**Kick-off: large floor grinder**

Flooring contractors and rental fleets want to grind and polish large concrete and stone floors without someone pushing a machine all day. We will build a remote-controlled planetary floor grinder with three discs, 800 mm grinding width and dual drive: the discs and the carrier that bears them each have their own speed and direction. Plan for 400 a year.

- **Power:** 16.5 kW in all, at 230 V three-phase, from the 63 A, 3P+E IEC 60309 supply found on sites.
- **Speed:** discs to at least 1,000 rpm, carrier to at least 35 rpm.
- **Grinding load:** up to 3.7 kN on the floor, adjustable on site without tools.
- **Floors:** follow slope changes of 4 degrees. Keep the dust in while the tools wear by 6 mm. Extractors come with a 3-inch cam-and-groove hose.
- **Travel:** at least 25 m/min, and up a 1-in-8 ramp, also with the mains unplugged.
- **Access:** through a 900 mm doorway. Stored, at most 1,500 mm long and 1,300 mm high. At most 750 kg, for the tail lift.
- **Tool change:** one operator, on site, without spanners.
- **Environment:** dust and slurry, up to 40 °C. Carry 8 litres of water for dust mist.
- **Life:** 5,000 h at full power before the disc bearings are due.
- **Safety:** emergency stops to EN ISO 13850 on the remote, at the operator's place and on both sides.
- **Cost:** works cost below 15,000 euros, with tooling that 400 a year can carry.

Our shop is that of any construction-machine builder: sheet and plate cutting, folding, welding, turning, milling, coating, assembly and electrical test. Regular suppliers cover castings of all kinds, forgings, extrusions, gears, springs, heat treatment, plastics and rubber, printed parts, circuit boards and catalogue drives.

# The design

**What the floor asks of the machine**

The 3.7 kN divides into about 1,240 N on each disc. With a friction coefficient of 0.3 at 100 mm mean radius, a disc needs 1,240 × 0.3 × 0.1 = 37 N m at full speed. The worst case for the structure is a step in the floor that puts the whole load on one disc. For the handle, it is the pull that tips the machine back to expose the tools.

Three 270 mm discs on a 265 mm orbit radius sweep 2 × (265 + 135) = 800 mm. Hood, skirt and cord bring the width to 838 mm, which leaves 31 mm on each side in the doorway.

**Driving three discs inside a turning drum**

Three motors on the drum would need slip rings for 15 kW in dust and slurry. A gear train would have to bridge 265 mm to each disc and run in oil. I choose one 15 kW motor on the drum's axis and one ribbed belt, which also suits the cost aim. No wire enters the drum.

Left to itself, the belt would pass 232 mm from the drum's axis and miss the centre pulley. Two idlers on its back lay it round that pulley for nearly 200 degrees. A third idler, on a swinging plate, tensions it.

The motor gives 97 N m. Pulleys of 100 and 200 mm double this to about 185 N m after losses, for the three discs together. At 1,176 rpm, power after the same losses limits each disc to 0.95 × 15,000 / 123 / 3 = 39 N m, against the 37 needed. That is close for an assumed friction, so full speed under full load is to be tested; if it fails, the inverter must slow the discs toward 1,000 rpm, where the same power gives 45 N m.

Each disc pulley is a cast-iron bell over its bearing housing, so the belt pulls between two 6208 bearings 55 mm apart. A plain pulley above them would overhang and load the upper bearing harder.

**Turning the drum, and carrying it**

The discs turn the same way as their motor, so the drum drive must hold their 185 N m less the motor's 97: 88 N m. A 1.5 kW gearmotor of 10:1 and a chain of 17 to 57 teeth give 310 N m at 43 rpm. The chain pull is 310 / 0.144 = 2.15 kN. Self-lubricating 5/8-inch chain runs in a closed case and needs no oil bath.

The drum hangs on two 6017 bearings with 28 mm between centres. The whole floor load on one disc gives 3,720 × 0.265 = 986 N m, or 35 kN on each bearing (38 kN if it is parked with the handle folded), against a static rating of about 43 kN. That is a thin margin for a rare case. The chain can add 2.15 × 43 / 28 = 3.3 kN to the upper one, water and tools about 1 kN, and the jolt of the step isn't counted. Larger bearings, or a wider spacing, have to be worked out before release. The upper drum half thickens from 8 to 18 mm toward the hub for the same load.

**Following the floor**

A rigid head would lift discs wherever the wheels stand on another slope. The head therefore hangs on two pins that cross the drum's axis, and tilts 5 degrees each way. Rubber bushes let each tool holder settle by about 2 degrees more.

A fixed hood would either leak or carry weight as the tools wear. This one floats 21 mm on four posts. Its skirt reaches the floor after 18 mm with new tools and rises with wear. The caps at the disc centres stand 8 mm above the floor with new tools, so 6 mm of wear leaves 2 mm.

**Changing the grinding load by hand**

Loose plates would mean lifting 100 kg on and off by hand, and storing them on site. Two cast-iron weights of about 50 kg swing on the side plates and lock back, up or forward. From back to forward their centre moves some 0.55 m, which adds 98 × 0.55 / 0.515 = 105 kg at the discs. Each weight has a damped gas spring that leaves about 80 N at the hand hold.

With the handle folded, the load may reach 4.0 kN. One handle arm therefore carries a sensor that faces solid plate at the three working heights, and the slot of the handle's stop when the handle is raised or folded. The discs run only while it sees steel.

**Travel without mains**

Each wheel has a 24 V, 400 W motor with a brake and a 112:1 gearbox, and gives 120 N m at 27 rpm. On 340 mm tyres that is 28.5 m/min and 240 / 0.17 = 1,410 N. At the full 750 kg allowed, the ramp asks for 750 × 9.81 × 0.124 = 912 N, plus some 150 N of rolling resistance. Two 12 V, 22 Ah batteries always feed the wheels and charge while grinding.

For transport, a castor leg swings down and the machine rides tipped back at 66 degrees.

**Tipping it back for the tools**

A hand-turned lock holds each tool plate, so no spanner is needed. Reaching the plates is harder. With the handle raised, 770 N on the bar acts at 1.84 m from the axle and gives 1,420 N m, about what it takes to start the tip. Two spring plungers at 68 mm hold the handle: 770 × 0.9 / 0.068 / 2 = 5.1 kN each, or 45 MPa of shear in a 12 mm pin. A powered tilt would make this a one-person job, but I left it out for cost and mass. It has to go in, as a self-locking 24 V drive that also holds the machine past its balance point. Its force has to be worked out, and its mass and the second pivot's must together fit within the 71 kg still free once 9 kg of water and three tool plates of 3 kg are aboard.

**Shapes that 400 a year can pay for**

- Drum halves, chain case and tool holders are sand cast in A356, with draft and machining stock. Die-casting tools for a 780 mm drum would not pay.
- Frame, handle and motor plate are cut steel plate and tube, welded. The 12 mm side plates carry the pivots of head, weights, handle and castor leg. Pivot bosses are bored in line after welding.
- Hood and top cover are vacuum formed in ABS, which needs draft and even radii.
- Spindles are turned from 42CrMo4, with hardened seal tracks and ground seats.
- Motors, gearboxes, bearings, inverters, castor, belt and chain are catalogue parts.

**Keeping slurry out of 16.5 kW**

A welded stainless cabinet is sealed. The inverters' cold plates stand through its wall against outside heat sinks with blowers, and a closed cooler sits in the door. The large inverter's DC link feeds the small one, which saves a rectifier. The supply draws about 56 A from the 63 A inlet.

Motor cables cross the head pivot in slack loops. The dust hose is compressible, 570 mm long drawn out, and fitted pushed together so that it reaches at both head stops.

**Assembly and service**

Drum bearing, chain, case and hood go under the motor plate first. The upper drum half follows, then the lower half with its spindles and slack belt, closed by twelve screws. The disc motor drops into a jaw coupling from above. The finished head is hoisted between the side plates and pinned.

Belt tension is set from below at a half-inch square, with the drum shut. Chain slack is felt through a plugged hole and taken up by a jack screw. The price of this order is that hood and chain case come off only after the drum.

**Check against the brief**

- **Width, drives, power:** met; 800 mm, three discs, dual drive, 15 + 1.5 kW at 230 V.
- **Speeds:** met; 1,176 rpm against 1,000, and 43 against 35.
- **Grinding load:** adjusting without tools met, by hand-pulled locks; the limit missed, and the loads to be tested. Without water and tools, estimates are 273, 324 and 378 kg in the three positions with the handle at work, the last being 3.7 kN. Water and tools add 9 × 0.223 / 0.515 + 9 = 13 kg at the discs, which makes it 3.8 kN. With the handle folded it may reach 406 kg, or 4.0 kN, even without them, which is above the target. The sensor on the handle therefore lets the discs run only at a working height. The second pivot will bear on the discs too, so the loads must be worked out again with it, the tilt drive, water and tools, and the weights cast lighter, with springs to match, so that the highest stays within 3.7 kN.
- **Slope changes:** met along the direction of travel, with 5 degrees each way; missed across it, where only the tool holders give, by about 2 degrees. The head needs a second pivot, along the direction of travel, with 4 degrees each way; its room between the side plates and its mass have to be worked out.
- **Dust seal over 6 mm of wear:** met in travel; extraction to be tested. The 3-inch coupling is fitted.
- **Travel:** speed met, 28.5 m/min on batteries. The ramp is met on torque when the machine rides on its castor, with the discs off the floor; stability is to be tested, and is poorest with the weights forward. The tilt drive must therefore start only with both weights locked back, and with the handle raised or folded, because at a working height it would strike the floor on the way.
- **Access:** size met; 838 mm wide, about 1,360 mm long and 1,138 mm high with the handle folded. Mass to be checked once the tilt drive and the second pivot are in; as drawn it is 661 kg, plus water and tools.
- **Tool change:** spanner-free, met. By one operator, missed: tipping takes two people or a hoist, and so does setting up for transport.
- **Environment:** cooling at 40 °C and sealing to be tested. Water met, about 9 litres.
- **Bearing life:** to be tested; the estimate is 5,900 h.
- **Emergency stops:** placing met, on remote, console and both sides; conformity to be tested.
- **Cost:** not costed; works cost has to be worked out against the 15,000 euros, and tooling against 400 a year, before release. The single belt, sand castings, formed covers and shared rectifier serve it; the powered tilt and the second pivot will add to it.

One more weak spot is mine. The weights must never be unlocked while the machine is tipped, because the gas springs balance them only with the discs on the floor. No interlock prevents it. On each side plate, a catch that drops in by gravity must hold the weight back until the machine is down on its discs again. At what tilt it drops in, and how it stays clear on a sloping floor, have to be worked out.

I have still to draw the tilt drive with its interlocks, the second pivot, these catches, the lighter weights with their springs and the stronger drum bearing, and the model that follows shows the machine without them. I hold back its release until all of them are in.

design.py (build123d, millimetres) builds the pieces and their assembly, and ends with product, the parts list, where each made piece names the folder of its shop programs. Its other words: bodies: what moves as one, the first standing still; joins: how the copies of a body hold; joints: a tree, each at 0 in the pose drawn; stops: copies that meet at the end of a range; loops: pins that close a linkage; couples: gears, screws, belts and cables; followers: pushed along until they touch; rolls: how it runs on the floor; rocks: how it rocks; cables: drawn only; order: each copy with the way it comes from, and how far; show: about six seconds of the product at work; along: threaded on before the wire is fixed; bends: pressed aside as the other moves; yearly: how many are made in a year; spec: the ratings, loads, sizes and flows of such a product; drives: what moves each axis; tools: tool points with their payload. Part 1 of 5:

FILE: design.py
"""Remote-controlled planetary floor grinder: 800 mm, three discs, dual drive, tipped back for a tool change.

Sizes are those of the working position: x across, y rearward from the drum axis, z up from the floor.
"""

import math
from functools import cache

from build123d import *


# ---------------------------------------------------------------- axes and pose
TIP = 70  # tipped back about the wheels, on to the two rubber feet
AXLE_Y, WHEEL_R = 515, 170
DISC_D, DISC_ORBIT, DISC_ANGLES = 270, 265, (0, 120, 240)
DRUM_TURN, DISC_TURNS = -86, (-16, -44, -38)
HEAD_PIVOT, HEAD_TILT = (0, 350), 5
WEIGHT_PIVOT, WEIGHT_ANGLES = (310, 505), (15, 90, 180)  # back, up, forward
HANDLE_PIVOT, HANDLE_ANGLES = (830, 1055), (-15, 0, 15, 70, 180)  # three working heights, raised, folded
LEG_PIVOT, LEG_ANGLES = (800, 906), (-24, 90)  # lowered, where it bears the machine at 66 degrees with its swivel upright; stowed, over door, plug and hose

# ---------------------------------------------------------------- standard parts
THREAD = {3: (0.5, 2.5), 4: (0.7, 3.3), 5: (0.8, 4.2), 6: (1, 5), 8: (1.25, 6.8), 10: (1.5, 8.5), 12: (1.75, 10.2), 16: (2, 14), 20: (1.5, 18.5), 22: (1.5, 20.5), 24: (1.5, 22.5), 32: (1.5, 30.5)}  # pitch, tap drill
CLEAR = {3: 3.4, 4: 4.5, 5: 5.5, 6: 6.6, 8: 9, 10: 11, 12: 13.5, 16: 17.5}
BEARING = {6013: (65, 100, 18), 6017: (85, 130, 22), 6207: (35, 72, 17), 6208: (40, 80, 18)}  # ISO 15: bore, outside, width
CIRCLIP = {12: (11.5, 1, 1.1), 35: (33, 1.5, 1.6), 40: (37.5, 1.75, 1.85), 85: (81.5, 3, 3.15), 72: (75, 2.5, 2.65), 80: (83.5, 2.5, 2.65), 130: (134, 4, 4.15)}  # DIN 471 and 472: groove, thickness, groove width
KEY = {25: (8, 7, 4, 3.3), 30: (8, 7, 4, 3.3), 35: (10, 8, 5, 3.3), 42: (12, 8, 5, 3.3)}  # DIN 6885: width, height, depth in the shaft and in the hub
LARGE_WASHER = (6.4, 18, 1.6)  # ISO 7093: bore, outside, thickness
K6, SLIP, RUN, EASY, LEAD_IN = 0.01, 0.03, 0.06, 0.1, 0.5  # over size on bearing seats; under size on pilots, on pins that run and on pilots in milled fits; chamfers
DRAFT = 2


def polar(r, angle, centre=(0, 0)):
    return (centre[0] + r * math.cos(math.radians(angle)), centre[1] + r * math.sin(math.radians(angle)))


def ring(count, d, start=0, centre=(0, 0)):
    return [polar(d / 2, start + 360 * k / count, centre) for k in range(count)]


def corners(x, y, centre=(0, 0)):
    return [(centre[0] + i * x, centre[1] + j * y) for i, j in ((1, 1), (-1, 1), (-1, -1), (1, -1))]


def steps(z, *rounds):
    """Radius and height along a stepped round, from z through each (diameter, height at which it ends)."""
    points = []
    for d, to in rounds:
        points, z = points + [(d / 2, z), (d / 2, to)], to
    return points


def half_section(outside, inside=None, edge=LEAD_IN):
    """The half section of a turned piece, with a chamfer on each outer corner."""
    points = outside + (inside or [(0, outside[0][1]), (0, outside[-1][1])])[::-1]
    out = []
    for a, b, c in zip(points[-1:] + points, points, points[1:] + points[:1]):
        back, on = Vector(a) - Vector(b), Vector(c) - Vector(b)
        sharp = edge and b[0] > 0 and on.cross(back).Z > 0.9 * on.length * back.length and min(back.length, on.length) > 1.9 * edge
        out += [tuple(Vector(b) + v.normalized() * edge)[:2] for v in (back, on)] if sharp else [b]
    return out


def from_working(y_floor, height):
    """Working y and z of a point that lies so far behind the axle, and so high, when the machine is tipped back."""
    y, z = polar(y_floor, TIP, (AXLE_Y, WHEEL_R))
    return polar(height - WHEEL_R, TIP + 90, (y, z))


# ---------------------------------------------------------------- tool holders
LOCK_Z, LOCK_T, LOCK_REACH, LOCK_HUB, LOCK_WING, LOCK_TURN = 12, 4, 53, 56, (22, 44), -35
LOCK_SWING, LOCK_CIRCLE, LOCK_STOP_D, NOSE_Z = 60, 33, 5, LOCK_Z + LOCK_T + 0.2  # from open to shut; stop pin and detent lie on this circle, under the cap
DETENT, DETENT_BALL, DETENT_SEAT, DETENT_STROKE, NOSE_HOLE = (8, 9), 6.5, 5, 1.9, 10
LOCK_STOP_AT, DETENT_AT = ring(2, LOCK_CIRCLE, LOCK_TURN)
CAP_D, CAP_T, CAP_BEVEL, CAP_SHOULDER, CAP_END, CAP_SOCKET = 46, 4, 2, 18, 37, (6, 5)  # its stem, and the hexagon socket in the stem's end
CAP = half_section([(CAP_D / 2 - CAP_BEVEL, LOCK_Z - CAP_T)] + steps(LOCK_Z - CAP_T + CAP_BEVEL, (CAP_D, LOCK_Z), (CAP_SHOULDER, NOSE_Z), (12, CAP_END)))
RIB_Z, HOLDER_Z, HOLDER_TOP, SPRING_Z, SPRING_T = 22, 34, 44, 49, 6
DOME_D, DOME_FLAT, DOME_RECESS, HOLDER_NOSE = 165, 118, (106, 2), 48
HOLDER_BOLTS, HOLDER_BOSS, HOLDER_HOLES = ring(3, 190), 24, ring(3, 226, -48)
HOLDER_RIBS, HOLDER_LANDS = ((0, 7), (19, 7), (38, 7), (55, 7), (72, 22), (89, 7), (104, 7)), (9.5, 72)  # angle and width in each third
SPRING_BOLTS, SPRING_PILOT, NUT_RING = ring(6, 70, 30), 30, (226, 154, 10)
FLEX_D, FLEX_NECK, FLEX_BORE, FLEX_T, FLEX_FREE = 34, 24, 18, 8, 9  # the rubber on each side of the spring plate, fitted and free
FLEX_Z, NUT_RING_Z = SPRING_Z - FLEX_T, SPRING_Z + SPRING_T + FLEX_T

# ---------------------------------------------------------------- spindles and belt drive
DRUM_Z, PAD_Z, JOINT_Z, DRUM_TOP, DRUM_WALL = 82, 104, 140, 204, 8
SPINDLE_Z, LOW_BEARING_Z, CARTRIDGE_D, CARTRIDGE_LIP = SPRING_Z + SPRING_T, 84, 100, 7
SPACER_L, AXLE_SPACER_L = 37, 16  # the belt pulls between the two bearings of a disc; those of a wheel lie closer
HIGH_BEARING_Z, AXLE_BEARING_Z = (LOW_BEARING_Z + BEARING[6208][2] + length for length in (SPACER_L, AXLE_SPACER_L))
BEARINGS_END, AXLE_BEARINGS_END = (z + BEARING[6208][2] for z in (HIGH_BEARING_Z, AXLE_BEARING_Z))
PULLEY_Z, PULLEY_TOP = BEARINGS_END, 185
BELT_RIBS, RIB_PITCH, RIB_H, BELT_BACK, V_GROOVE = 18, 3.56, 2.2, 2.5, (0.9, 3, 40)  # ISO 9982 PK; the groove's floor, depth and angle
FACE_Z = (110, 180)
GROOVES_Z = [sum(FACE_Z) / 2 + (k - (BELT_RIBS - 1) / 2) * RIB_PITCH for k in range(BELT_RIBS)]
PULLEY_D, CENTRE_D, IDLER_D = 200, 100, 90  # motor to discs 2:1
CARTRIDGE_BOLTS, CARTRIDGE_FLANGE_Z, SEAL_Z = ring(6, 120, 30), PAD_Z + 10, 73
CARTRIDGE, WHEEL_CARTRIDGE = (half_section(steps(72, (CARTRIDGE_D - SLIP, PAD_Z), (140, CARTRIDGE_FLANGE_Z), (CARTRIDGE_D - SLIP, end + CARTRIDGE_LIP)), steps(72, (75, LOW_BEARING_Z), (80, end + CARTRIDGE_LIP)))
                              for end in (BEARINGS_END, AXLE_BEARINGS_END))
FLANGE_Z, SEAL_TRACK, GRIND = 67, 45, 0.12  # top of the flange, diameter under the seal, and what is ground off track and seats
SPINDLE_SEATS = ((SEAL_TRACK, LOW_BEARING_Z), (40 + K6, PULLEY_Z - 1), (35 - SLIP, PULLEY_TOP - 1))
SPINDLE, SPINDLE_BLANK = (half_section(steps(SPRING_Z - 1, (SPRING_PILOT - 0.2, SPINDLE_Z), (90, FLANGE_Z), *((d + stock, to) for d, to in SPINDLE_SEATS)))
                          for stock in (0, GRIND))
SPINDLE_KEY = (PULLEY_Z + 13, 25)  # middle, length
SPACER, AXLE_SPACER = (half_section(steps(0, (50, length)), steps(0, (40.2, length))) for length in (SPACER_L, AXLE_SPACER_L))
PULLEY = half_section(steps(FACE_Z[0], (PULLEY_D, PULLEY_TOP)), steps(FACE_Z[0], (180, PULLEY_Z), (35, PULLEY_TOP)))
PULLEY_HOLES, PULLEY_HOLE_D, PULLEY_GROOVE = ring(6, 144), 32, (52, 106, CARTRIDGE_LIP + 2)  # the lip of the cartridge runs in this groove: diameters, depth
END_WASHER_T, SUNK_HEAD = 8, 26.9  # ISO 10642 M12
END_WASHER, END_WASHER_SINK = half_section(steps(0, (48, END_WASHER_T)), steps(0, (CLEAR[12], END_WASHER_T))), (SUNK_HEAD - CLEAR[12]) / 2
CENTRE_LOW_Z, CENTRE_HIGH_Z = PAD_Z - BEARING[6013][2], 184
CENTRE_END, CENTRE_FLOAT = CENTRE_HIGH_Z + BEARING[6013][2], 0.6  # the upper seat is so much deeper, so that the rim screws load neither bearing
MOTOR_SHAFT, MOTOR_SHAFT_L, MOTOR_KEY, MOTOR_KEY_Z = 42, 110, 90, -60  # IEC 60072 frame 160L; the key's length, and its middle from the flange
SPIDER_D, JAW_D, JAW_WIDTH, JAW_H, JAW_GAP, JAW_T = 65, 64, 25, 17.5, 20, 15  # a jaw coupling of size 28; the jaws' width is in degrees, and their flanks are flat
SPIDER_Z = CENTRE_END + 3
SHAFT_END, MOTOR_HUB_L, JAW_SCREW = SPIDER_Z + JAW_GAP, 60, (8, 8)  # the hub's set screw bears on its key
MOTOR_Z, JAW_SCREW_Z = SHAFT_END + MOTOR_SHAFT_L, SHAFT_END + MOTOR_HUB_L / 2
MOTOR_HUB = half_section(*(steps(SHAFT_END - JAW_H, (d, SHAFT_END + MOTOR_HUB_L)) for d in (JAW_D, MOTOR_SHAFT)))
CENTRE_PULLEY = half_section(steps(CENTRE_LOW_Z, (65 + K6, PAD_Z), (74, FACE_Z[0]), (CENTRE_D, FACE_Z[1]), (74, CENTRE_HIGH_Z), (65 + K6, CENTRE_END + 1), (JAW_D, SPIDER_Z + JAW_H)))
BACK_IDLERS, IDLER_BEARING_Z, IDLER_SEAT = [polar(106, a) for a in (60, 180)], 128, (30, 12)  # each half of the drum holds an end of their shafts
IDLER_END = IDLER_BEARING_Z + 2 * BEARING[6207][2]
IDLER = half_section(steps(FACE_Z[0], (IDLER_D, FACE_Z[1])), steps(FACE_Z[0], (65, IDLER_BEARING_Z), (72 - 2 * K6, FACE_Z[1])))
IDLER_SHAFT = half_section(steps(PAD_Z - IDLER_SEAT[1] + 1, (IDLER_SEAT[0] + 3 * K6, PAD_Z), (44, IDLER_BEARING_Z), (35 + K6, IDLER_END + 6), (IDLER_SEAT[0] - EASY, CENTRE_HIGH_Z + IDLER_SEAT[1] - 1)))
IDLER_PLATE_Z, IDLER_PLATE_T, IDLER_ARM, IDLER_SWING, T_NUT = 98, 10, 36, (-40, 45), (12, 18, 7)  # degrees of take-up and of slack; DIN 508: neck, foot, height of each
IDLER_PLATE_TOP = IDLER_PLATE_Z + IDLER_PLATE_T
IDLER_AXLE = half_section(steps(IDLER_PLATE_Z + 0.5, (25 - SLIP, IDLER_PLATE_TOP), (44, IDLER_BEARING_Z), (35 + K6, IDLER_END + 6)))

# ---------------------------------------------------------------- drum
DRUM_R, RIM_R, RIM_T, RIM_CIRCLE, BOSS_D, BOSS_Z = 381, 390, 16, 754, 117, 78
RIM_BOLTS, NOTCH_R = ring(12, RIM_CIRCLE, 15), 17
RIM_DOWELS, DOWEL_NOTCH_R = [polar(RIM_CIRCLE / 2, a) for a in (25, 185)], 10
DOWEL_SEAT = 7.98  # the 8 m6 dowels stay tight in the lower half, whose holes are open below, when it is warm
DOWEL_SLOT = (10, 8.03, 15, 12)  # the second dowel only clocks the halves: length, width, direction and depth of its slot
PLUG_AT, IDLER_BOLT_AT, PLUG_D, PLUG_T, PLUG_SQUARE, PLUG_SOCKET = polar(270, -65), polar(217, -51), 40, 4, 13, 12
PLUG_ARC = (34, 62, 174, 3, 1)  # the groove beside the plug: radius, from and to which angle, width, depth
IDLER_TURN = math.degrees(math.atan2(IDLER_BOLT_AT[1] - PLUG_AT[1], IDLER_BOLT_AT[0] - PLUG_AT[0]))
TENSIONER_AT = polar(-IDLER_ARM, IDLER_TURN, PLUG_AT)
BED_D, BED_Z = (310, 250), IDLER_PLATE_Z - 2  # the thick floor under the tensioner: diameters at its root and its top, and its height
PLUG_SEAT_Z = DRUM_Z + 1
PLUG_JOURNAL, PLUG_SHOULDER, PLUG_RING = 32, IDLER_PLATE_Z - PLUG_SEAT_Z + EASY, (28, 2.5, 5, 3.3)  # O-ring: bore and cord, place and width of its groove
PLUG_END = PLUG_SHOULDER + IDLER_PLATE_T
PLUG = half_section(steps(-PLUG_T, (PLUG_D, 0), (PLUG_JOURNAL - RUN, PLUG_SHOULDER), (24, PLUG_END)))
HAUNCH_D, HAUNCH_Z = 500, CENTRE_HIGH_Z + 2  # the roof thickens from this diameter to the depth of its ribs at the hub, and bears the whole floor load from one disc
VENT_AT, VENT_Z = polar(140, 120), (HAUNCH_Z, DRUM_TOP - 1)
PLUG_RELIEF, CAP_RELIEF = (21.6, 3), (9.4, 3)  # DIN 76 thread undercuts: diameter, width
DISC_AXES = [polar(DISC_ORBIT, a) for a in DISC_ANGLES]
DRUM_CARTRIDGE_BOLTS = [(x + u, y + v) for x, y in DISC_AXES for u, v in CARTRIDGE_BOLTS]

# ---------------------------------------------------------------- drum bearing and chain drive
CUP_Z, CUP_SPIGOT, CUP_D, HUB_BEARING_Z, HUB_SPACER_L = 208, 120, 190, 216, 6
HUB_HIGH_Z = HUB_BEARING_Z + BEARING[6017][2] + HUB_SPACER_L
SPROCKET_Z, SPROCKET_T, SPROCKET_BORE = HUB_HIGH_Z + BEARING[6017][2], 8, 144
PLATE_Z, PLATE_T, HUB_PILOT = 290, 20, 80
PLATE_TOP = PLATE_Z + PLATE_T
CUP_BOLTS, SPROCKET_BOLTS, HUB_BOLTS = ring(8, 160, 30), ring(8, 166, 22.5), ring(6, 114)
CUP = half_section(steps(CUP_Z, (CUP_D, SPROCKET_Z), (SPROCKET_BORE - EASY, SPROCKET_Z + 9)), steps(CUP_Z, (CUP_SPIGOT, HUB_BEARING_Z), (130 - 2 * K6, SPROCKET_Z + 9)))
CUP_SCREW_Z = CENTRE_HIGH_Z + 10
HUB = half_section(steps(CUP_Z + 1, (85 - K6, SPROCKET_Z), (97, PLATE_Z - 13), (136, PLATE_Z), (HUB_PILOT - SLIP, PLATE_Z + 8)), steps(CUP_Z + 1, (SPIDER_D + 3, PLATE_Z + 8)))
HUB_SPACER = half_section(steps(0, (97, HUB_SPACER_L)), steps(0, (85.2, HUB_SPACER_L)))
CUP_SPACER = half_section(steps(0, (129.8, HUB_SPACER_L)), steps(0, (120, HUB_SPACER_L)))
CHAIN_PITCH, ROLLER_D, CHAIN_GAP, BIG_TEETH, SMALL_TEETH, CHAIN_LINKS, PINION_Y = 15.875, 10.16, 9.65, 57, 17, 72, 258  # ISO 606 10B-1
SLIDE_T, SLIDE_EDGE, SLIDE_BOLTS = 10, ((110, -78), (110, 62), (85, 78)), corners(95, 52)
SLIDE_TOP = PLATE_TOP + SLIDE_T
SLIDE_THREADS = [(x, y + PINION_Y) for x, y in SLIDE_BOLTS]
PINION_TOP, PINION_KEY = SLIDE_TOP - 5, (SPROCKET_Z + 25, 40)
PINION_BLANK = half_section(steps(SPROCKET_Z, (96, SPROCKET_Z + SPROCKET_T), (50, PINION_TOP)), steps(SPROCKET_Z, (25, PINION_TOP)), edge=0)
CASE_Z, CASE_R, CASE_END_R, CASE_WALL, CASE_FLOOR, CASE_SEAL, CASE_LUG_T = 240, 172, 86, 9, 5, (CUP_D, 220, 15), 14
CASE_BOLTS = [(s * x, y) for s in (1, -1) for x, y in ((94, -163), (188, 0), (138, 175), (72, 330))]
CASE_SIDE, CASE_PORT, CASE_PORT_D = math.degrees(math.asin((CASE_R - CASE_END_R) / PINION_Y)), (62, 265), 25  # the chain's slack is felt through this hole: along the side, height
MOTOR_SPIGOT, MOTOR_FLANGE, MOTOR_BOLTS, MOTOR_D, MOTOR_L = (250, 5), (350, 12), ring(4, 300, 45), 314, 520  # IEC 60072 FF300
MOTOR_RING = half_section(steps(PLATE_TOP - MOTOR_SPIGOT[1], (MOTOR_SPIGOT[0] - EASY, PLATE_TOP), (MOTOR_FLANGE[0], MOTOR_Z)), steps(PLATE_TOP - MOTOR_SPIGOT[1], (230, MOTOR_Z - MOTOR_SPIGOT[1]), (MOTOR_SPIGOT[0], MOTOR_Z)))
GEARMOTOR_SPIGOT, GEARMOTOR_BOLTS, GEARMOTOR_TOP, CHAIN_TAKE_UP = 110, ring(4, 130, 45), 690, 10  # IEC 60072 FT130
PLATE_HALF, PLATE_FRONT, PLATE_REAR, PLATE_FACET, BOND_AT = 238, -230, 362, 112, (175, 140)
JACK_LUG, JACK_Z = (40, 20, 6), PLATE_TOP + SLIDE_T / 2
BAND_X, BAND_T, BAND_R, BAND_H, BAND_END, HEAD_STOP = 232, 8, 12, 95, 115, 85

# ---------------------------------------------------------------- hood and skirt
HOOD_Z, HOOD_R, HOOD_SHOULDER, HOOD_ROOF_R, HOOD_BLEND, HOOD_T = 45, 412, (405, 215), 375, 20, 3.8
BULGE_Y, BULGE_LESS = 203, 162  # the suction channel: an arc so much smaller, centred so far back
BROW_Z, BROW_HALF, BROW_DEPTH = 180, 26, 5
HOOD_FLOAT, HOOD_POST_D, HOOD_POST_THREAD, HOOD_PILOT = 21, 17, 18, 12  # it can sink 3 further than the floor lies under new tools
HOOD_BUSH, POST_WASHER = (18, 24, 20, 30, 3), (8.4, 24, 2)  # bore, outside, length, flange, its thickness; ISO 7093: bore, outside, thickness
HOOD_POSTS, HOOD_FRAME, HOOD_FRAME_T, HOOD_ARM = [(s * x, y) for s in (1, -1) for x, y in ((165, -130), (200, 108))], (185, 245), 4, (352, 60)
HOOD_ARMS = [math.degrees(math.atan2(y, x)) for x, y in HOOD_POSTS]
HOOD_BOLTS = [polar(s * 18, a + 90, polar(HOOD_ARM[0] - 16, a)) for a in HOOD_ARMS for s in (1, -1)]
HOOD_POST_Z = (CASE_Z + 0.5, PLATE_TOP + HOOD_BUSH[4] + HOOD_FLOAT)
HOOD_POST = half_section(steps(HOOD_POST_Z[0], (HOOD_PILOT - 2 * EASY, CASE_Z + HOOD_FRAME_T), (HOOD_POST_D, HOOD_POST_Z[1])))
ROOF_SEAL, ROOF_SEAL_T = (CUP_D - 1, 240), 2
AIR_INLETS, AIR_INLET_D = [polar(300, -90 + s * a) for s in (1, -1) for a in (25, 83)], 70  # the extractor's air comes in over the drum, and sweeps down past the discs
HOOD_OPENING, PORT_X, PORT_Z, HOSE_BORE, STUB_T, STUB_Y = CUP_D + 20, -20, 130, 76, 3, (438, 476)
BAFFLE_R, BAFFLE_T = 408, 3
BAFFLE_EDGE = ((29, 40), (27, 120), (23, 214), (6, CASE_Z - HOOD_T))  # degrees to each side, height
SKIRT_Z, SKIRT_TOP, SKIRT_R, SKIRT_LIP, CORD_Z, CORD_D, CORD_CLAMPS = 18, 76, 417, (408, 414), 50, 4, (-106, -110)
NOZZLE_FRONT, NOZZLE_BACK, NOZZLE_HALF, NOZZLE_H, NOZZLE_Y, NOZZLE_BEVEL = -414, -335, 31, 20, -402, 5
NOZZLE_BOLTS = [(s * 18, -352) for s in (1, -1)]

# ---------------------------------------------------------------- frame and wheels
SIDE_X, SIDE_T, CARRIER_T, TYRE_X, TYRE_W, TREAD_BLOCKS = 244, 12, 28, 336, 86, 56
SIDE_OUT = SIDE_X + SIDE_T
CARRIER_EDGE = ((97, -100), (135, -20), (135, 60), (85, 130))
GEARBOX_BOLTS, CARRIER_BOLTS = corners(55, 60), [(s * 108, 25) for s in (1, -1)]
WHEEL_BOLTS, WHEEL_PILOT, WHEEL_KEY, WHEEL_RATIO = ring(4, 90, 45), 50, (176, 32), 112
WHEEL_AXLE = half_section(steps(49, (WHEEL_PILOT - 0.1, SPINDLE_Z), (115, FLANGE_Z), (SEAL_TRACK, LOW_BEARING_Z), (40 + K6, AXLE_BEARINGS_END + 8), (30 - SLIP, 196)))
GEARBOX_W, GEARBOX_Y, GEARBOX_H, WHEEL_MOTOR_AT = 70, (-83, 67), 80, (22, 48)
DECK_Z, DECK_T, DECK_FRONT, DECK_REAR, LOOP_REAR, LOOP_BAR = 275, 8, 440, 667, 719, 14
DECK_TOP = DECK_Z + DECK_T
LOOP = ((52, DECK_REAR - 8), (88, LOOP_REAR), (182, LOOP_REAR), (196, DECK_REAR))
CROSS_BOX, CROSS_Y, TOP_TUBE, TOP_TUBE_AT = (40, 60, 4), 510, (42, 3), (715, 975)
DRAWER_Y, DRAWER_Z, DRAWER_HALF, DRAWER_T = 505, DECK_TOP + CROSS_BOX[1], 98, 3  # a battery drawer slides on the cross beam and on the sill of a window in each side plate
DRAWER_WINDOW, DRAWER_BOLTS = (DRAWER_HALF + 5, 452, 20), [(DRAWER_Y + s * 114, 388) for s in (1, -1)]  # half width, top, and radius there
FOOT_AT, FOOT_X, FOOT_D, FOOT_H, FOOT_PAD = 755, 254, 36, 25, (36, 60, 12)
FRAME_BOND_AT, CORD_EYE = (400, 600), ((722, 450), 22)  # the eye takes the grip of the mains cord, or the strap of the hose
SIDE_WINDOWS = (((130, 345), (350, 345), (350, 385), (235, 385), (150, 470), (70, 470)), ((435, 590), (650, 590), (650, 865), (435, 865)),
                ((700, 540), (750, 540), (830, 770), (700, 770)), ((92, 550), (255, 550), (255, 690), (177, 690)), ((255, 790), (390, 790), (390, 895), (280, 842)))
SHELF_Z, SHELF_Y, SHELF_T = 755, (196, 379), 6
COUPLING_AT, COUPLING_Z, COUPLING_T, COUPLING_HOLE = (110, 722), 490, 6, 89
COUPLING_BOLTS = ring(3, 108, 30, COUPLING_AT)
HOSE_D, HOSE_RIB = 86, 9
HOSE_L = 570  # cut to this length drawn out, and fitted pushed together: it reaches when the head leans back on its stop and the hood hangs down
CUFF_L, CUFF_SOCKET = 24, 14
HOSE_WAY = [(PORT_X, STUB_Y[1] + 2 + CUFF_SOCKET, PORT_Z), (PORT_X, 705, PORT_Z), (20, 670, 285), (-50, 685, 315), (*COUPLING_AT, 300), (*COUPLING_AT, 434)]  # poles of its curve

# ---------------------------------------------------------------- pivots, weights, handle and transport wheel
PIN_D, BUSH, GAP = 30, (36, 26, 44, 4), 0.5  # ISO 4379 flanged bush: outside, length, flange, its thickness
FRAME_PLAY, END_FLOAT, BOSS_STOCK = 0.15, 1.5, 2  # where two weldments meet: under size on the pin, room at each end, and what is cut from a boss after welding
STAND_OFF = BUSH[3] + GAP
BOSS_X, PIVOT_BOSS_L, PIVOT_BOSS_D, LOCK_BOSS_D, LOCK_BOSS_L = SIDE_X - BUSH[3] - END_FLOAT, 30, 56, 36, 25
PIN_BOLTS, PIN_FLANGE_T = ring(4, 54, 45), 8
LOCK_PIN, LOCK_STROKE, PLUNGER_L = 12, 12, 28
STOP_D, STOP_L, STOP_THREAD = 16, 30, 12  # ISO 7379; its head stands 6 off the side plate, so that the bushes' flanges take the side thrust
LOCK_HOLE, SLOT_PLAY = LOCK_PIN + 0.6, 0.2
WEIGHT_T, WEIGHT_LOCK, WEIGHT_STOP, ARM_LOCK, ARM_STOP, ARM_T = 65, 125, 75, 68, 50, 8
WEIGHT_FACE, WEIGHT_TOP, HAND_HOLD = 21, 90, (476, 38, 116)  # but for its hub it stands 25 off the side plate, which leaves room for fingers
WEIGHT_ARM_EDGE, WEIGHT_EDGE = ((-108, 32), (-20, 58), (300, 58)), ((170, 72), (228, 135), (470, 135), (525, 57))
STUD_D, STUD_SHANK, STUD_DEPTH, EYE_PIN, EYE_W, SPRING_X = 20, 23, 36, 12, 12, 211
SPRING_ANCHOR = (WEIGHT_PIVOT[0], WEIGHT_PIVOT[1] + 225)
EYE_SEAT, EYE_CLIP = SPRING_X + EYE_W / 2 + 0.3, SPRING_X - EYE_W / 2 - 0.3
STUD_X = SIDE_OUT + STAND_OFF
SPRING_STUD = half_section(steps(-STUD_DEPTH, (STUD_D + 4 * K6, 0), (STUD_SHANK, STUD_X - EYE_SEAT), (EYE_PIN - RUN, STUD_X - EYE_CLIP + 4)))
ANCHOR_PIN = half_section(steps(1 - SIDE_T, (STUD_D, 0), (26, SIDE_X - EYE_SEAT), (EYE_PIN - RUN, SIDE_X - EYE_CLIP + 4)))
PIVOT_PIN = half_section(steps(BOSS_X - SIDE_OUT - 28, (PIN_D - FRAME_PLAY, 0), (72, PIN_FLANGE_T)), edge=1)
WEIGHT_PIN_L = SIDE_T + WEIGHT_T + 2 * STAND_OFF
WEIGHT_PIN = half_section(steps(-WEIGHT_PIN_L, (PIN_D - RUN, 0), (72, PIN_FLANGE_T)), edge=1)
PIVOT_BOSS_BLANK = half_section(steps(-PIVOT_BOSS_L, (PIVOT_BOSS_D, BOSS_STOCK)), steps(-PIVOT_BOSS_L, (BUSH[0] - BOSS_STOCK, BOSS_STOCK)))
LOCK_BOSS = half_section(steps(0, (LOCK_BOSS_D, LOCK_BOSS_L)), steps(0, (20, LOCK_BOSS_L)), edge=0)
HANDLE_L, HANDLE_TUBE, HANDLE_RUNGS, BAR_HALF, ARM_HALF = 900, (30, 2), (290, 460), 328, 35
SENSOR_AT, SENSOR_D, SENSOR_L, SENSOR_GAP = polar(ARM_STOP, 110), 8, 45, 1.6  # in the right arm: it faces solid plate at the working heights, else the stop's slot; with the handle's side play its gap is 0.1 to 3.1
CONSOLE_U, CONSOLE_T = (655, 825), 2
DOCK_X, DOCK_BOLTS, TRANSMITTER = 70, ring(2, 120), (200, 52, 110)
DISPLAY_AT, DISPLAY, STOP_AT, KNOBS_AT, PANEL_GLAND_X = (0, 740), (150, 100), (165, 740), [(-125, 740), (-180, 740)], -150
LEG_L, LEG_PLATE, CASTOR_BOLTS, CASTOR_H, CASTOR_D, CASTOR_TRAIL = 59, (100, 10), corners(40, 30), 150, 125, 40
LEG_LOCK_AT, LEG_LOCK_X = polar(ARM_LOCK, LEG_ANGLES[-1], LEG_PIVOT), BAND_X + 5  # its plungers stand in the side plates, and are pulled from outside

# ---------------------------------------------------------------- cabinet, batteries, tank and covers
CABINET_X, CABINET_Y, CABINET_Z, CABINET_T, FRAME_T, FRAME_W, GASKET_T = 222, (420, 645), (500, 950), 2, 6, 26, 3
DOOR_SILL = 62  # the door swings over the dust coupling
DOOR_MID = (sum(CABINET_Z) + DOOR_SILL) / 2
DOOR_HALF = CABINET_Z[1] - DOOR_MID
HINGES_AT, HINGE_AXIS, KNUCKLE = (130, -130), (CABINET_X + 7, CABINET_Y[1] + FRAME_T), (12, 30, 6)  # knuckle: diameter, length, pin
MOUNTS_AT = [(y, z) for y in (460, 550) for z in (545, 905)]
DOOR_BOLTS = corners(CABINET_X - 14, DOOR_HALF - 14) + corners(70, DOOR_HALF - 14) + corners(CABINET_X - 14, 60)
DOOR_SPACER = (5.3, 10, 2)  # bore, outside, thickness: the screws bear on these, and the gasket is squeezed by a third
COOLER_AT, COOLER, COOLER_BOLTS, DOOR_EARTH_AT = (5, 86), (106, 126), corners(58, 68), (120, -135)
INLET_AT, INLET_BOLTS, INLET_AXIS, SWITCH_AT, SELECTOR_AT = (-135, 105), corners(42, 42), 70, (20, -30), (135, 135)
UNITS = {  # middle across and up, width, height, depth
    "Disc inverter": (-120, 788, 180, 300, 150), "Drum inverter": (40, 866, 108, 128, 130), "Power supply": (165, 866, 86, 125, 130),
    "Mains filter": (110, 650, 60, 220, 125), "Contactor": (35, 720, 55, 110, 115), "Safety relay": (-12, 720, 23, 100, 110), "Breaker": (152, 728, 18, 85, 70),
    "Drum breaker": (183, 728, 36, 85, 70), "Wheel driver": (10, 590, 36, 100, 90),
    "Mains breaker": (-72, -30, 54, 85, 70)}  # the last lies on its side, on the door
INVERTERS = ("Disc inverter", "Drum inverter")
DRIVER_PITCH, FIN_PITCH, SINK_BASE, SINK_H, LID_T = 45, 7, 6, 30, 2
UNIT_FOOT, SINK_GAP = 4, 1  # a cold plate stands so far proud of the wall, and its heat sink is screwed to it alone
BLOWER, BLOWER_INTAKE, BLOWER_LUGS, BLOWER_COUNT = (96, 94, 25), 56, ((42.5, -28), (-42.5, 28)), dict(zip(INVERTERS, (2, 1)))
BOARD_AT, BOARD, BOARD_HOLES = (-105, 582), (180, 104, 1.6), corners(85, 47) + [(0, 47), (0, -47)]
BOARD_PLUGS = {"supply": (-69, 1), "wheels": (-69, -28), "panel": (24, -43), "radio": (60, -43), "stop": (24, 43), "drives": (53, 43), "level": (71, 43),
               "water": (81, 27), "fan": (81, 11), "lights": (81, -5), "cooler": (81, -21)}
WALL_GLANDS = {32: (175, 555), 20: (175, 640)}
GLAND_Y, GLANDS_X = 612, {"panel": -195, "minus": -150, "left wheel": -95, "right wheel": -60, "radio": -25, "water": 10, "fan": 45, "traction": 85, "level": 125, "coil": 160, "supply": 195}
FLOOR_GLANDS = [(x, GLAND_Y) for x in GLANDS_X.values()]
BATTERY, BATTERY_X, POLES, POLE, STRAP_T, STRAP_W = (181, 77, 167), 139, (70, 20), (16, 12), 2, 30  # it lies on its side, with its poles outward
DRAWER_X, DRAWER_TOP = 25, DRAWER_Z + DRAWER_T
STRAP_BOLTS = [(BATTERY_X + s * (BATTERY[2] / 2 + 16), 0) for s in (1, -1)]
BAY_Y, BAY_T, BAY_TOP, NOTCH_X, NOTCH_Z, ISOLATOR_AT, BRANCH_AT = 650, 2, 484, (-215, 0), 425, (200, 375), (200, 435)
BAY_BOLTS = [(s * x, BAY_Y - 16) for s in (1, -1) for x in (100, 155)]
TRAY_L, TRAY_T, TRAY_PLAY, STRAP_GROOVE = 222, 6, 0.4, 3
FOAM, FOAM_GAP = (66, 5), 3.5  # three strips line each strap: length and thickness, and the gap that squeezes them
RECEIVER_AT, PUMP_AT, TRACTION_AT, TRACTION = (-110, 380), (95, 463), (105, 563), (70, 50, 50)
PUMP_BOLTS, TRACTION_BOLTS = ([(x + s * reach, y) for s in (1, -1)] for (x, y), reach in ((PUMP_AT, 62), (TRACTION_AT, 42)))
TANK_X, TANK_Y, TANK_H, TANK_T, FILLER_D, FILLER_H, TANK_STRAP_X = 215, (230, 354), 200, 4, 64, 60, 120
TANK_MID = sum(TANK_Y) / 2
TANK_BOLTS = [(i * TANK_STRAP_X, TANK_MID + j * 78) for i in (1, -1) for j in (1, -1)]
COVER_X, COVER_Y, COVER_Z, COVER_T = 240, (195, 682), (953, 1000), 3.1
POSTS_AT, POST_L = corners(170, 75, (0, 535)), COVER_Z[1] - COVER_T - CABINET_Z[1]
POST = half_section(steps(0, (16, POST_L)), steps(0, (CLEAR[6], POST_L)))
STOP_BOX_AT, STOP_BOX, STOP_BOX_BOLTS, BOX_ENTRY_D, BOX_TERMINALS = (85, 596), (120, 72, 44), ring(2, 90), 20, 10  # on the cabinet's roof, well inside the weights' sweep
BOX_STOP, BOX_RESET = (27, 44), (-33, 34)  # how far outboard of the box's middle, and the hole for it in the cover


# ================================================================ sketches and features that recur
def rounded(points):
    """A face through corners (x, y) or (x, y, radius)."""
    ends = []
    for a, b, c in zip(points[-1:] + points, points, points[1:] + points[:1]):
        at, r = Vector(b[:2]), b[2] if len(b) > 2 else 0
        back, on = (Vector(a[:2]) - at).normalized(), (Vector(c[:2]) - at).normalized()
        half = math.acos(back.dot(on)) / 2
        ends.append((at + back * r / math.tan(half), at + (back + on).normalized() * r * (1 / math.sin(half) - 1), at + on * r / math.tan(half)) if r else (at,))
    edges = []
    for here, following in zip(ends, ends[1:] + ends[:1]):
        edges += [Edge.make_three_point_arc(*here)] if len(here) > 1 else []
        edges.append(Edge.make_line(here[-1], following[0]))
    face = Face(Wire(edges))
    return face if face.normal_at().Z > 0 else -face


def both_sides(half):
    """Corners on the +x side, followed by their mirror images."""
    return [*half, *((-p[0], *p[1:]) for p in half[::-1])]


def wrapped(wheels):
    """The face inside a band round wheels (centre, radius), taken anticlockwise; a wheel of negative radius bears on the band's back."""
    ways = []
    for (a, ra), (b, rb) in zip(wheels, wheels[1:] + wheels[:1]):
        ways.append(math.degrees(math.atan2(b[1] - a[1], b[0] - a[0]) - math.acos((ra - rb) / math.dist(a, b))))
    edges = []
    for k, (centre, r) in enumerate(wheels):
        sweep_ = (ways[k] - ways[k - 1]) % 360 - 360 * (r < 0)
        edges.append(Edge.make_three_point_arc(*(polar(r, ways[k - 1] + sweep_ * f, centre) for f in (0, 0.5, 1))))
        following = wheels[(k + 1) % len(wheels)]
        edges.append(Edge.make_line(polar(r, ways[k], centre), polar(following[1], ways[k], following[0])))
    return Face(Wire(edges))


def bent(line, t, r):
    """The section of a sheet of thickness t, bent along a middle line with inside radius r."""
    sides = {1: [], -1: []}
    for k, at in enumerate(map(Vector, line)):
        before = (at - Vector(line[k - 1])).normalized() if k else None
        after = (Vector(line[k + 1]) - at).normalized() if k + 1 < len(line) else None
        before, after = before or after, after or before
        across, turn = Vector(-before.Y - after.Y, before.X + after.X) / (1 + before.dot(after)), before.cross(after).Z
        for s in sides:
            sides[s].append((*tuple(at + across * s * t / 2)[:2], 0 if abs(turn) < 1e-9 else r + t * (s * turn < 0)))
    return rounded(sides[-1] + sides[1][::-1])


def inset_line(line, t):
    """The corners of an open line, moved by t to its left."""
    ways = [(Vector(b) - Vector(a)).normalized() for a, b in zip(line, line[1:])]
    return [tuple(Vector(at) + Vector(-a.Y - b.Y, a.X + b.X) * t / (1 + a.dot(b)))[:2] for at, a, b in zip(line, ways[:1] + ways, ways + ways[-1:])]


def revolved(section):
    """Turns a half section about z."""
    revolve(Plane.XZ * rounded(list(section)), Axis.Z)


def round_bar(d, z0, z1, at=((0, 0),), mode=Mode.ADD):
    with Locations(*[(x, y, (z0 + z1) / 2) for x, y in at]):
        Cylinder(d / 2, abs(z1 - z0), mode=mode)


def holes(at, d, z0, z1):
    round_bar(d, z0, z1, at, Mode.SUBTRACT)


def cones(at, d0, z0, d1, z1, mode=Mode.ADD):
    (z0, d0), (z1, d1) = sorted([(z0, d0), (z1, d1)])
    with Locations(*[(x, y, (z0 + z1) / 2) for x, y in at]):
        Cone(d0 / 2, d1 / 2, z1 - z0, mode=mode)


def bosses(at, d, root, top, mode=Mode.ADD, draft=DRAFT):
    """Cast bosses of diameter d at the root."""
    cones(at, d, root, d - 2 * abs(top - root) * math.tan(math.radians(draft)), top, mode)


def seats(at, d, mouth, floor):
    """Bored seats with a lead-in."""
    holes(at, d, mouth, floor)
    cones(at, d + 2 * LEAD_IN, mouth, d, mouth + math.copysign(LEAD_IN, floor - mouth), Mode.SUBTRACT)


def drilled(at, d, mouth, floor):
    """Blind holes that end in the drill's point."""
    holes(at, d, mouth, floor)
    cones(at, d, floor, 0, floor + math.copysign(0.3 * d, floor - mouth), Mode.SUBTRACT)


def reamed(at, d, mouth, floor):
    """Blind holes whose reamer stops 1 short of the drill's point."""
    holes(at, d, mouth, floor - math.copysign(1, floor - mouth))
    drilled(at, d - (0.25 if d > 13 else 0.2), mouth, floor)


def tapped(at, d, mouth, floor):
    """Blind threads, drilled two pitches deeper."""
    holes(at, d, mouth, floor)
    drilled(at, THREAD[d][1], floor, floor + math.copysign(2 * THREAD[d][0], floor - mouth))


def block(x, y, z, mode=Mode.ADD, r=0):
    """A box between two sizes in each of x, y and z, with upright edges of radius r."""
    extrude(Pos(0, 0, z[0]) * rounded([(x[0], y[0], r), (x[1], y[0], r), (x[1], y[1], r), (x[0], y[1], r)]), z[1] - z[0], (0, 0, 1), mode=mode)


def groove(d, z):
    """The circlip groove of a shaft or bore of diameter d, above z."""
    bottom, _, width = CIRCLIP[d]
    edge = d + math.copysign(1, d - bottom)
    revolve(Plane.XZ * rounded(steps(z, (edge, z + width)) + steps(z, (bottom, z + width))[::-1]), Axis.Z, mode=Mode.SUBTRACT)


def undercut(relief, z):
    revolve(Plane.XZ * rounded(steps(z, (relief[0] + 6, z + relief[1])) + steps(z, (relief[0], z + relief[1]))[::-1]), Axis.Z, mode=Mode.SUBTRACT)


def key_seat(d, middle, length):
    width, _, depth, _ = KEY[d]
    with BuildSketch(Plane.YZ.offset(d / 2 - depth), mode=Mode.PRIVATE) as slot:
        with Locations((0, middle)):
            SlotOverall(length, width, rotation=90)
    extrude(slot.sketch, depth + 1, mode=Mode.SUBTRACT)


def keyway(d, z0, z1):
    block((0, d / 2 + KEY[d][3]), (-KEY[d][0] / 2, KEY[d][0] / 2), (z0, z1), Mode.SUBTRACT)


def hexagon(flats, z0, z1, mode=Mode.ADD):
    extrude(Pos(0, 0, z0) * rounded(ring(6, flats / math.cos(math.pi / 6))), z1 - z0, (0, 0, 1), mode=mode)


def arc_slot(centre, r, start, end, width):
    """A slot along an arc, with round ends."""
    a, b, w = polar(r, start, centre), polar(r, end, centre), width / 2
    arcs = [[polar(r + w, f, centre) for f in (start, (start + end) / 2, end)], [polar(w, end + f, b) for f in (0, 90, 180)],
            [polar(r - w, f, centre) for f in (end, (start + end) / 2, start)], [polar(w, start + f, a) for f in (180, 270, 360)]]
    return Face(Wire([Edge.make_three_point_arc(*arc) for arc in arcs]))


def round_cuts(at, d):
    with Locations(*at):
        Circle(d / 2, mode=Mode.SUBTRACT)


def side_holes(plane, at, d, depth):
    """Holes square to a plane, depth to each side of it."""
    with Locations(plane), Locations(*at):
        Cylinder(d / 2, 2 * depth, mode=Mode.SUBTRACT)


def wall(y):
    """The plane across the machine at y, in which points are (x, z)."""
    return Plane.XZ.offset(-y)


# ================================================================ tool holders
def holder_casting(stock=0):
    """A ribbed disc with a raised centre; the ribs cool the tool and throw the dust outward."""
    rim = DISC_D / 2
    with BuildPart() as casting:
        with BuildSketch(Plane.XZ):
            with BuildLine():
                Polyline((DOME_D / 2, HOLDER_Z), (rim + stock, HOLDER_Z), (rim + 0.8 * stock, HOLDER_TOP), (74, HOLDER_TOP), (56, HOLDER_Z), (18, HOLDER_Z), (16, 40), (0, 40), (0, RIB_Z), (DOME_FLAT / 2, RIB_Z))
                ThreePointArc((DOME_FLAT / 2, RIB_Z), (72, 25), (DOME_D / 2, HOLDER_Z))
            make_face()
        revolve(axis=Axis.Z)
        for third in DISC_ANGLES:
            for angle in HOLDER_LANDS:
                root, top = ([polar(r, third + angle + s * w) for r, s in ((80, -1), (end, -1), (end, 0), (end, 1), (80, 1))] for end, w in ((rim - 1, 12.5), (rim - 2, 11.5)))
                loft([Pos(0, 0, HOLDER_Z + 1) * rounded(root), Pos(0, 0, HOLDER_Z - 3) * rounded(top)], ruled=True)
            for angle, width in HOLDER_RIBS:
                root, top = (rounded(corners(half, w / 2, (108, 0))) for half, w in ((26 - width / 40, width + 2), (24, width - 2)))
                loft([Rot(0, 0, third + angle) * Pos(0, 0, z) * face for z, face in ((HOLDER_Z + 2, root), (RIB_Z + 2, top))], ruled=True)
        bosses(HOLDER_BOLTS, HOLDER_BOSS, HOLDER_Z + 1, RIB_Z - stock)
        bosses([(0, 0)], DOME_RECESS[0], RIB_Z, RIB_Z + DOME_RECESS[1], Mode.SUBTRACT, draft=15)
        bosses([(0, 0)], HOLDER_NOSE, RIB_Z + DOME_RECESS[1], NOSE_Z - stock)
    return casting.part


def make_tool_holder():
    with BuildPart() as holder:
        add(holder_casting())
        holes(HOLDER_BOLTS, CLEAR[10], RIB_Z, HOLDER_TOP)
        holes(HOLDER_BOLTS, FLEX_D + 4, FLEX_Z, HOLDER_TOP)
        reamed([LOCK_STOP_AT], LOCK_STOP_D, NOSE_Z, NOSE_Z + NOSE_HOLE)
        reamed([DETENT_AT], DETENT[0], NOSE_Z, NOSE_Z + NOSE_HOLE)
        holes(HOLDER_HOLES, 8, RIB_Z, HOLDER_TOP)
        holes([(0, 0)], 12, LOCK_Z, HOLDER_TOP)
    return holder.part


def make_centre_lock():
    """A tool plate goes over the wings and on to the three screw heads, which drive it; the lock is turned over it by hand, up to a stop, and a ball clicks in at each end."""
    root, tip = (w / 2 for w in LOCK_WING)
    with BuildPart() as lock:
        with BuildSketch():
            Circle(LOCK_HUB / 2)
            with PolarLocations(0, 3):
                add(rounded([(22, -root), (LOCK_REACH, -tip - 1, 2), (LOCK_REACH, tip + 1, 2), (22, root)]))
            round_cuts([(0, 0)], CAP_SHOULDER + 0.3)
            round_cuts([polar(LOCK_CIRCLE / 2, 180 - a) for a in (0, LOCK_SWING)], DETENT_SEAT)
            add(arc_slot((0, 0), LOCK_CIRCLE / 2, -LOCK_SWING, 0, LOCK_STOP_D + 0.4), mode=Mode.SUBTRACT)
        extrude(amount=LOCK_T)
    return lock.part

def make_lock_cap():
    """The lock turns on its shoulder. It is tightened once, by the socket in its back."""
    flats, depth = CAP_SOCKET
    with BuildPart() as cap:
        revolved(CAP)
        undercut(CAP_RELIEF, NOSE_Z)
        drilled([(0, 0)], flats, CAP_END, CAP_END - depth - 2)
        hexagon(flats, CAP_END - depth, CAP_END, Mode.SUBTRACT)
    return cap.part


def make_spring_plate():
    """Its three arms lie between rubber bushes, which let the holder tilt by 2 degrees and lie flat on the floor"""
    with BuildPart() as plate:
        with BuildSketch():
            add(wrapped([wheel for k, at in enumerate(HOLDER_BOLTS) for wheel in ((at, 23), (polar(138, 120 * k + 60), -90))]))
            round_cuts([(0, 0)], SPRING_PILOT)
            round_cuts(SPRING_BOLTS, CLEAR[8])
            round_cuts(HOLDER_BOLTS, FLEX_NECK)
        extrude(amount=SPRING_T)
    return plate.part


def make_nut_ring():
    """It is drawn down on three sleeves, and squeezes the rubber bushes"""
    with BuildPart() as nuts:
        with BuildSketch():
            Circle(NUT_RING[0] / 2)
            Circle(NUT_RING[1] / 2, mode=Mode.SUBTRACT)
            round_cuts(HOLDER_BOLTS, 10)
        extrude(amount=NUT_RING[2])
    return nuts.part


# ================================================================ spindles and belt drive
def plain_round(section):
    with BuildPart() as piece:
        revolved(section)
    return piece.part


def cartridge(section, bearings_end):
    with BuildPart() as housing:
        revolved(section)
        groove(80, bearings_end)
        holes(CARTRIDGE_BOLTS, CLEAR[8], PAD_Z, CARTRIDGE_FLANGE_Z)
    return housing.part


def make_cartridge():
    """The bearing housing of a disc's spindle."""
    return cartridge(CARTRIDGE, BEARINGS_END)


def make_wheel_cartridge():
    return cartridge(WHEEL_CARTRIDGE, AXLE_BEARINGS_END)


def make_spindle():
    with BuildPart() as spindle:
        revolved(SPINDLE)
        holes(SPRING_BOLTS, 8, SPINDLE_Z, FLANGE_Z)
        tapped([(0, 0)], 12, PULLEY_TOP - 1, PULLEY_TOP - 25)
        key_seat(35, *SPINDLE_KEY)
    return spindle.part


def make_bearing_spacer():
    return plain_round(SPACER)


def make_axle_spacer():
    return plain_round(AXLE_SPACER)


def v_section(r, z, depth, less=0):
    """A PK groove or rib whose mouth lies at radius r."""
    floor, deepest, angle = V_GROOVE
    half = [(r - d, floor / 2 + (deepest - d) * math.tan(math.radians(angle / 2)) - less) for d in (0, depth)]
    return [(at, z - w) for at, w in half] + [(at, z + w) for at, w in half[::-1]]


def v_grooves(d):
    revolve([Plane.XZ * rounded(v_section(d / 2, z, V_GROOVE[1])) for z in GROOVES_Z], Axis.Z, mode=Mode.SUBTRACT)


def make_disc_pulley():
    """A bell over the cartridge, so that the belt pulls between the bearings; its hub clamps their inner rings."""
    inner, outer, depth = PULLEY_GROOVE
    with BuildPart() as pulley:
        revolved(PULLEY)
        v_grooves(PULLEY_D)
        revolve(Plane.XZ * rounded(steps(PULLEY_Z, (outer, PULLEY_Z + depth)) + steps(PULLEY_Z, (inner, PULLEY_Z + depth))[::-1]), Axis.Z, mode=Mode.SUBTRACT)
        holes(PULLEY_HOLES, PULLEY_HOLE_D, PULLEY_Z, PULLEY_TOP)
        keyway(35, PULLEY_Z, PULLEY_TOP)
    return pulley.part


def make_end_washer():
    with BuildPart() as piece:
        revolved(END_WASHER)
        cones([(0, 0)], SUNK_HEAD, END_WASHER_T, CLEAR[12], END_WASHER_T - END_WASHER_SINK, Mode.SUBTRACT)
    return piece.part


def jaw_gaps(first):
    """The four wedges between the jaws of a coupling half; the first lies about this angle."""
    return [rounded([(0, 0), *(polar(60, a + s * (90 - JAW_WIDTH) / 2) for s in (-1, 1))]) for a in range(first, 360, 90)]


def make_centre_pulley():
    """It runs in the drum's own bearings, and its upper end is the lower half of a jaw coupling, which takes up their offset from the motor's."""
    with BuildPart() as pulley:
        revolved(CENTRE_PULLEY)
        v_grooves(CENTRE_D)
        holes([(0, 0)], MOTOR_SHAFT, SPIDER_Z, SPIDER_Z + JAW_H)
        for gap in jaw_gaps(45):
            extrude(Pos(0, 0, SPIDER_Z) * gap, JAW_H, (0, 0, 1), mode=Mode.SUBTRACT)
    return pulley.part


def make_motor_hub():
    """The coupling's upper half, flush with the end of the motor's shaft."""
    with BuildPart() as hub:
        revolved(MOTOR_HUB)
        for gap in jaw_gaps(0):
            extrude(Pos(0, 0, SHAFT_END) * gap, JAW_H, (0, 0, -1), mode=Mode.SUBTRACT)
        keyway(MOTOR_SHAFT, SHAFT_END, SHAFT_END + MOTOR_HUB_L)
        side_holes(Plane.YZ.offset(JAW_D / 2), [(0, JAW_SCREW_Z)], JAW_SCREW[0], (JAW_D - MOTOR_SHAFT) / 2)
    return hub.part


def make_idler():
    with BuildPart() as idler:
        revolved(IDLER)
        groove(72, IDLER_END)
    return idler.part


def make_idler_axle():
    with BuildPart() as axle:
        revolved(IDLER_AXLE)
        groove(35, IDLER_END)
    return axle.part


def make_idler_shaft():
    with BuildPart() as shaft:
        revolved(IDLER_SHAFT)
        groove(35, IDLER_END)
    return shaft.part


def make_idler_plate():
    """It swings with the plug, and takes up 44 mm of belt or gives 48. With the drum shut, 135 N m clockwise on the plug (105 near the end of the take-up) give the belt its 2,000 N, and the screw beside the plug clamps it."""
    reach = math.dist(PLUG_AT, IDLER_BOLT_AT)
    with BuildPart() as plate:
        with BuildSketch():
            add(wrapped([((-IDLER_ARM, 0), 26), *((polar(reach, a), 21) for a in IDLER_SWING)]))
            add(arc_slot((0, 0), reach, *IDLER_SWING, 44))
            round_cuts([(0, 0)], 24)
            round_cuts([(-IDLER_ARM, 0)], 25)
            add(arc_slot((0, 0), reach, IDLER_SWING[0] - 4, IDLER_SWING[1] + 4, T_NUT[0] + 1), mode=Mode.SUBTRACT)
        extrude(amount=IDLER_PLATE_T)
    return plate.part


def make_belt():
    """Its ribs run on the three disc pulleys, the tensioner and, for 200 degrees, the centre pulley; two idlers on its back lay it round that one."""
    back = -IDLER_D / 2 - BELT_BACK
    wheels = [*((at, PULLEY_D / 2) for at in DISC_AXES), (TENSIONER_AT, IDLER_D / 2 + RIB_H), (BACK_IDLERS[1], back), ((0, 0), CENTRE_D / 2), (BACK_IDLERS[0], back)]

    def loop(out, z):
        return Pos(0, 0, z) * wrapped([(at, r + out) for at, r in wheels])
    low, high = GROOVES_Z[0] - RIB_PITCH / 2, GROOVES_Z[-1] + RIB_PITCH / 2
    inside = [(0.1, low), *(point for z in GROOVES_Z for point in v_section(0.1, z, RIB_H + 0.1, 0.04)), (0.1, high)]
    with BuildPart() as belt:
        extrude(loop(BELT_BACK, low), high - low, (0, 0, 1))
        loft([loop(*point) for point in inside], ruled=True, mode=Mode.SUBTRACT)
    return belt.part


# ================================================================ drum
def drum_shell(face, stock):
    """A pan from the joint to its outer face, with a rim flange and notches for the screws and dowels."""
    way = math.copysign(1, face - JOINT_Z)
    joint, flange, floor = JOINT_Z - way * stock, JOINT_Z + way * RIM_T, face - way * DRUM_WALL
    inner = DRUM_R - DRUM_WALL
    with BuildPart() as shell:
        revolved([(0, face), (DRUM_R, face, 6), (DRUM_R + 1.5, flange), (RIM_R + 0.7 * stock, flange), (RIM_R + stock, joint), (inner + 2 * (joint - floor) / (JOINT_Z - floor), joint), (inner, floor, 5), (0, floor)])
        with BuildPart(mode=Mode.PRIVATE) as pillars:
            bosses(RIM_BOLTS, 2 * NOTCH_R + 16, floor + way, joint)
            bosses(RIM_DOWELS, 2 * DOWEL_NOTCH_R + 16, floor + way, joint)
            cones([(0, 0)], 2 * DRUM_R - 6, face, 2 * DRUM_R, joint, Mode.INTERSECT)
        add(pillars.part)
        bosses(RIM_BOLTS, 2 * NOTCH_R + 3, face, flange, Mode.SUBTRACT)
        bosses(RIM_DOWELS, 2 * DOWEL_NOTCH_R + 3, face, flange, Mode.SUBTRACT)
    return shell.part


def drum_ribs(angles, r0, r1, root, top):
    for angle in angles:
        loft([Rot(0, 0, angle) * Pos(0, 0, z) * rounded(corners((r1 - r0) / 2, w, ((r0 + r1) / 2, 0))) for z, w in ((root, 4.5), (top, 3))], ruled=True)


def tensioner_bed(root):
    """The floor is thicker from the tensioner to the wall, so that its idler stays upright under the belt's pull"""
    with BuildPart() as bed:
        cones([PLUG_AT], BED_D[0], root, BED_D[1], BED_Z)
        cones([(0, 0)], 2 * DRUM_R - DRUM_WALL, DRUM_Z, 2 * DRUM_R, JOINT_Z, Mode.INTERSECT)
        holes(RIM_BOLTS, 2 * NOTCH_R + 8, root, BED_Z)
    return bed.part


def lower_drum_casting(stock=0):
    floor, pad = DRUM_Z + DRUM_WALL - 1, PAD_Z + stock
    with BuildPart() as casting:
        add(drum_shell(DRUM_Z, stock))
        add(tensioner_bed(floor))
        drum_ribs((60, 180), 52, DRUM_R - 4, floor, PAD_Z - 3)
        drum_ribs((300,), 52, 160, floor, PAD_Z - 3)
        drum_ribs(DISC_ANGLES, 52, DISC_ORBIT - 62, floor, PAD_Z - 3)
        bosses(DISC_AXES, 150, floor, pad)
        bosses([(0, 0)], 124, floor, pad)
        bosses(BACK_IDLERS, 54, floor, pad)
        bosses([PLUG_AT], 72, floor, IDLER_PLATE_Z + stock)
        bosses([IDLER_BOLT_AT], 56, floor, IDLER_PLATE_Z + stock)
        revolved([(0, DRUM_Z + 1), (0, BOSS_Z), (BOSS_D / 2 - 1.5, BOSS_Z, 3), (BOSS_D / 2 + 1.5, DRUM_Z + 1)])
        if stock:
            bosses(DISC_AXES, CARTRIDGE_D - 2 * stock, pad, DRUM_Z, Mode.SUBTRACT)
            bosses([(0, 0)], BEARING[6013][1] - 2 * stock, pad, CENTRE_LOW_Z + stock, Mode.SUBTRACT)
    return casting.part


def make_lower_drum():
    with BuildPart() as drum:
        add(lower_drum_casting())
        seats(DISC_AXES, CARTRIDGE_D, PAD_Z, DRUM_Z)
        seats([(0, 0)], BEARING[6013][1], PAD_Z, CENTRE_LOW_Z)
        holes([(0, 0)], 90, CENTRE_LOW_Z, CENTRE_LOW_Z - 1)
        tapped(DRUM_CARTRIDGE_BOLTS, 8, PAD_Z, PAD_Z - 14)
        seats(BACK_IDLERS, IDLER_SEAT[0], PAD_Z, PAD_Z - IDLER_SEAT[1])
        holes(RIM_BOLTS, CLEAR[8], DRUM_Z, JOINT_Z)
        holes(RIM_BOLTS, 18, DRUM_Z, JOINT_Z - RIM_T + 1)
        holes(RIM_DOWELS, DOWEL_SEAT, DRUM_Z, JOINT_Z)
        holes([PLUG_AT], PLUG_D + 6, DRUM_Z, PLUG_SEAT_Z)
        seats([PLUG_AT], PLUG_JOURNAL, PLUG_SEAT_Z, IDLER_PLATE_Z)
        holes([IDLER_BOLT_AT], 22, DRUM_Z, PLUG_SEAT_Z)
        holes([IDLER_BOLT_AT], CLEAR[10], DRUM_Z, IDLER_PLATE_Z)
        extrude(Pos(0, 0, DRUM_Z) * arc_slot(PLUG_AT, *PLUG_ARC[:4]), PLUG_ARC[4], (0, 0, 1), mode=Mode.SUBTRACT)
    return drum.part


def upper_drum_casting(stock=0):
    roof = DRUM_TOP - DRUM_WALL + 1
    with BuildPart() as casting:
        add(drum_shell(DRUM_TOP, stock))
        drum_ribs((35, 60, 85, 155, 180, 205, 275, 300, 325), 88, DRUM_R - 4, roof, HAUNCH_Z)
        cones([(0, 0)], HAUNCH_D, roof, CUP_D, HAUNCH_Z)
        bosses([(0, 0)], CUP_D + 6, roof, CENTRE_HIGH_Z - stock)
        bosses(BACK_IDLERS, 54, roof, CENTRE_HIGH_Z - stock)
        bosses([(0, 0)], CUP_D + 6, DRUM_TOP - 1, CUP_Z + 3 + stock)
        if stock:
            bosses([(0, 0)], 90 - stock, CENTRE_HIGH_Z - stock, CUP_Z + 3 + stock, Mode.SUBTRACT)
    return casting.part
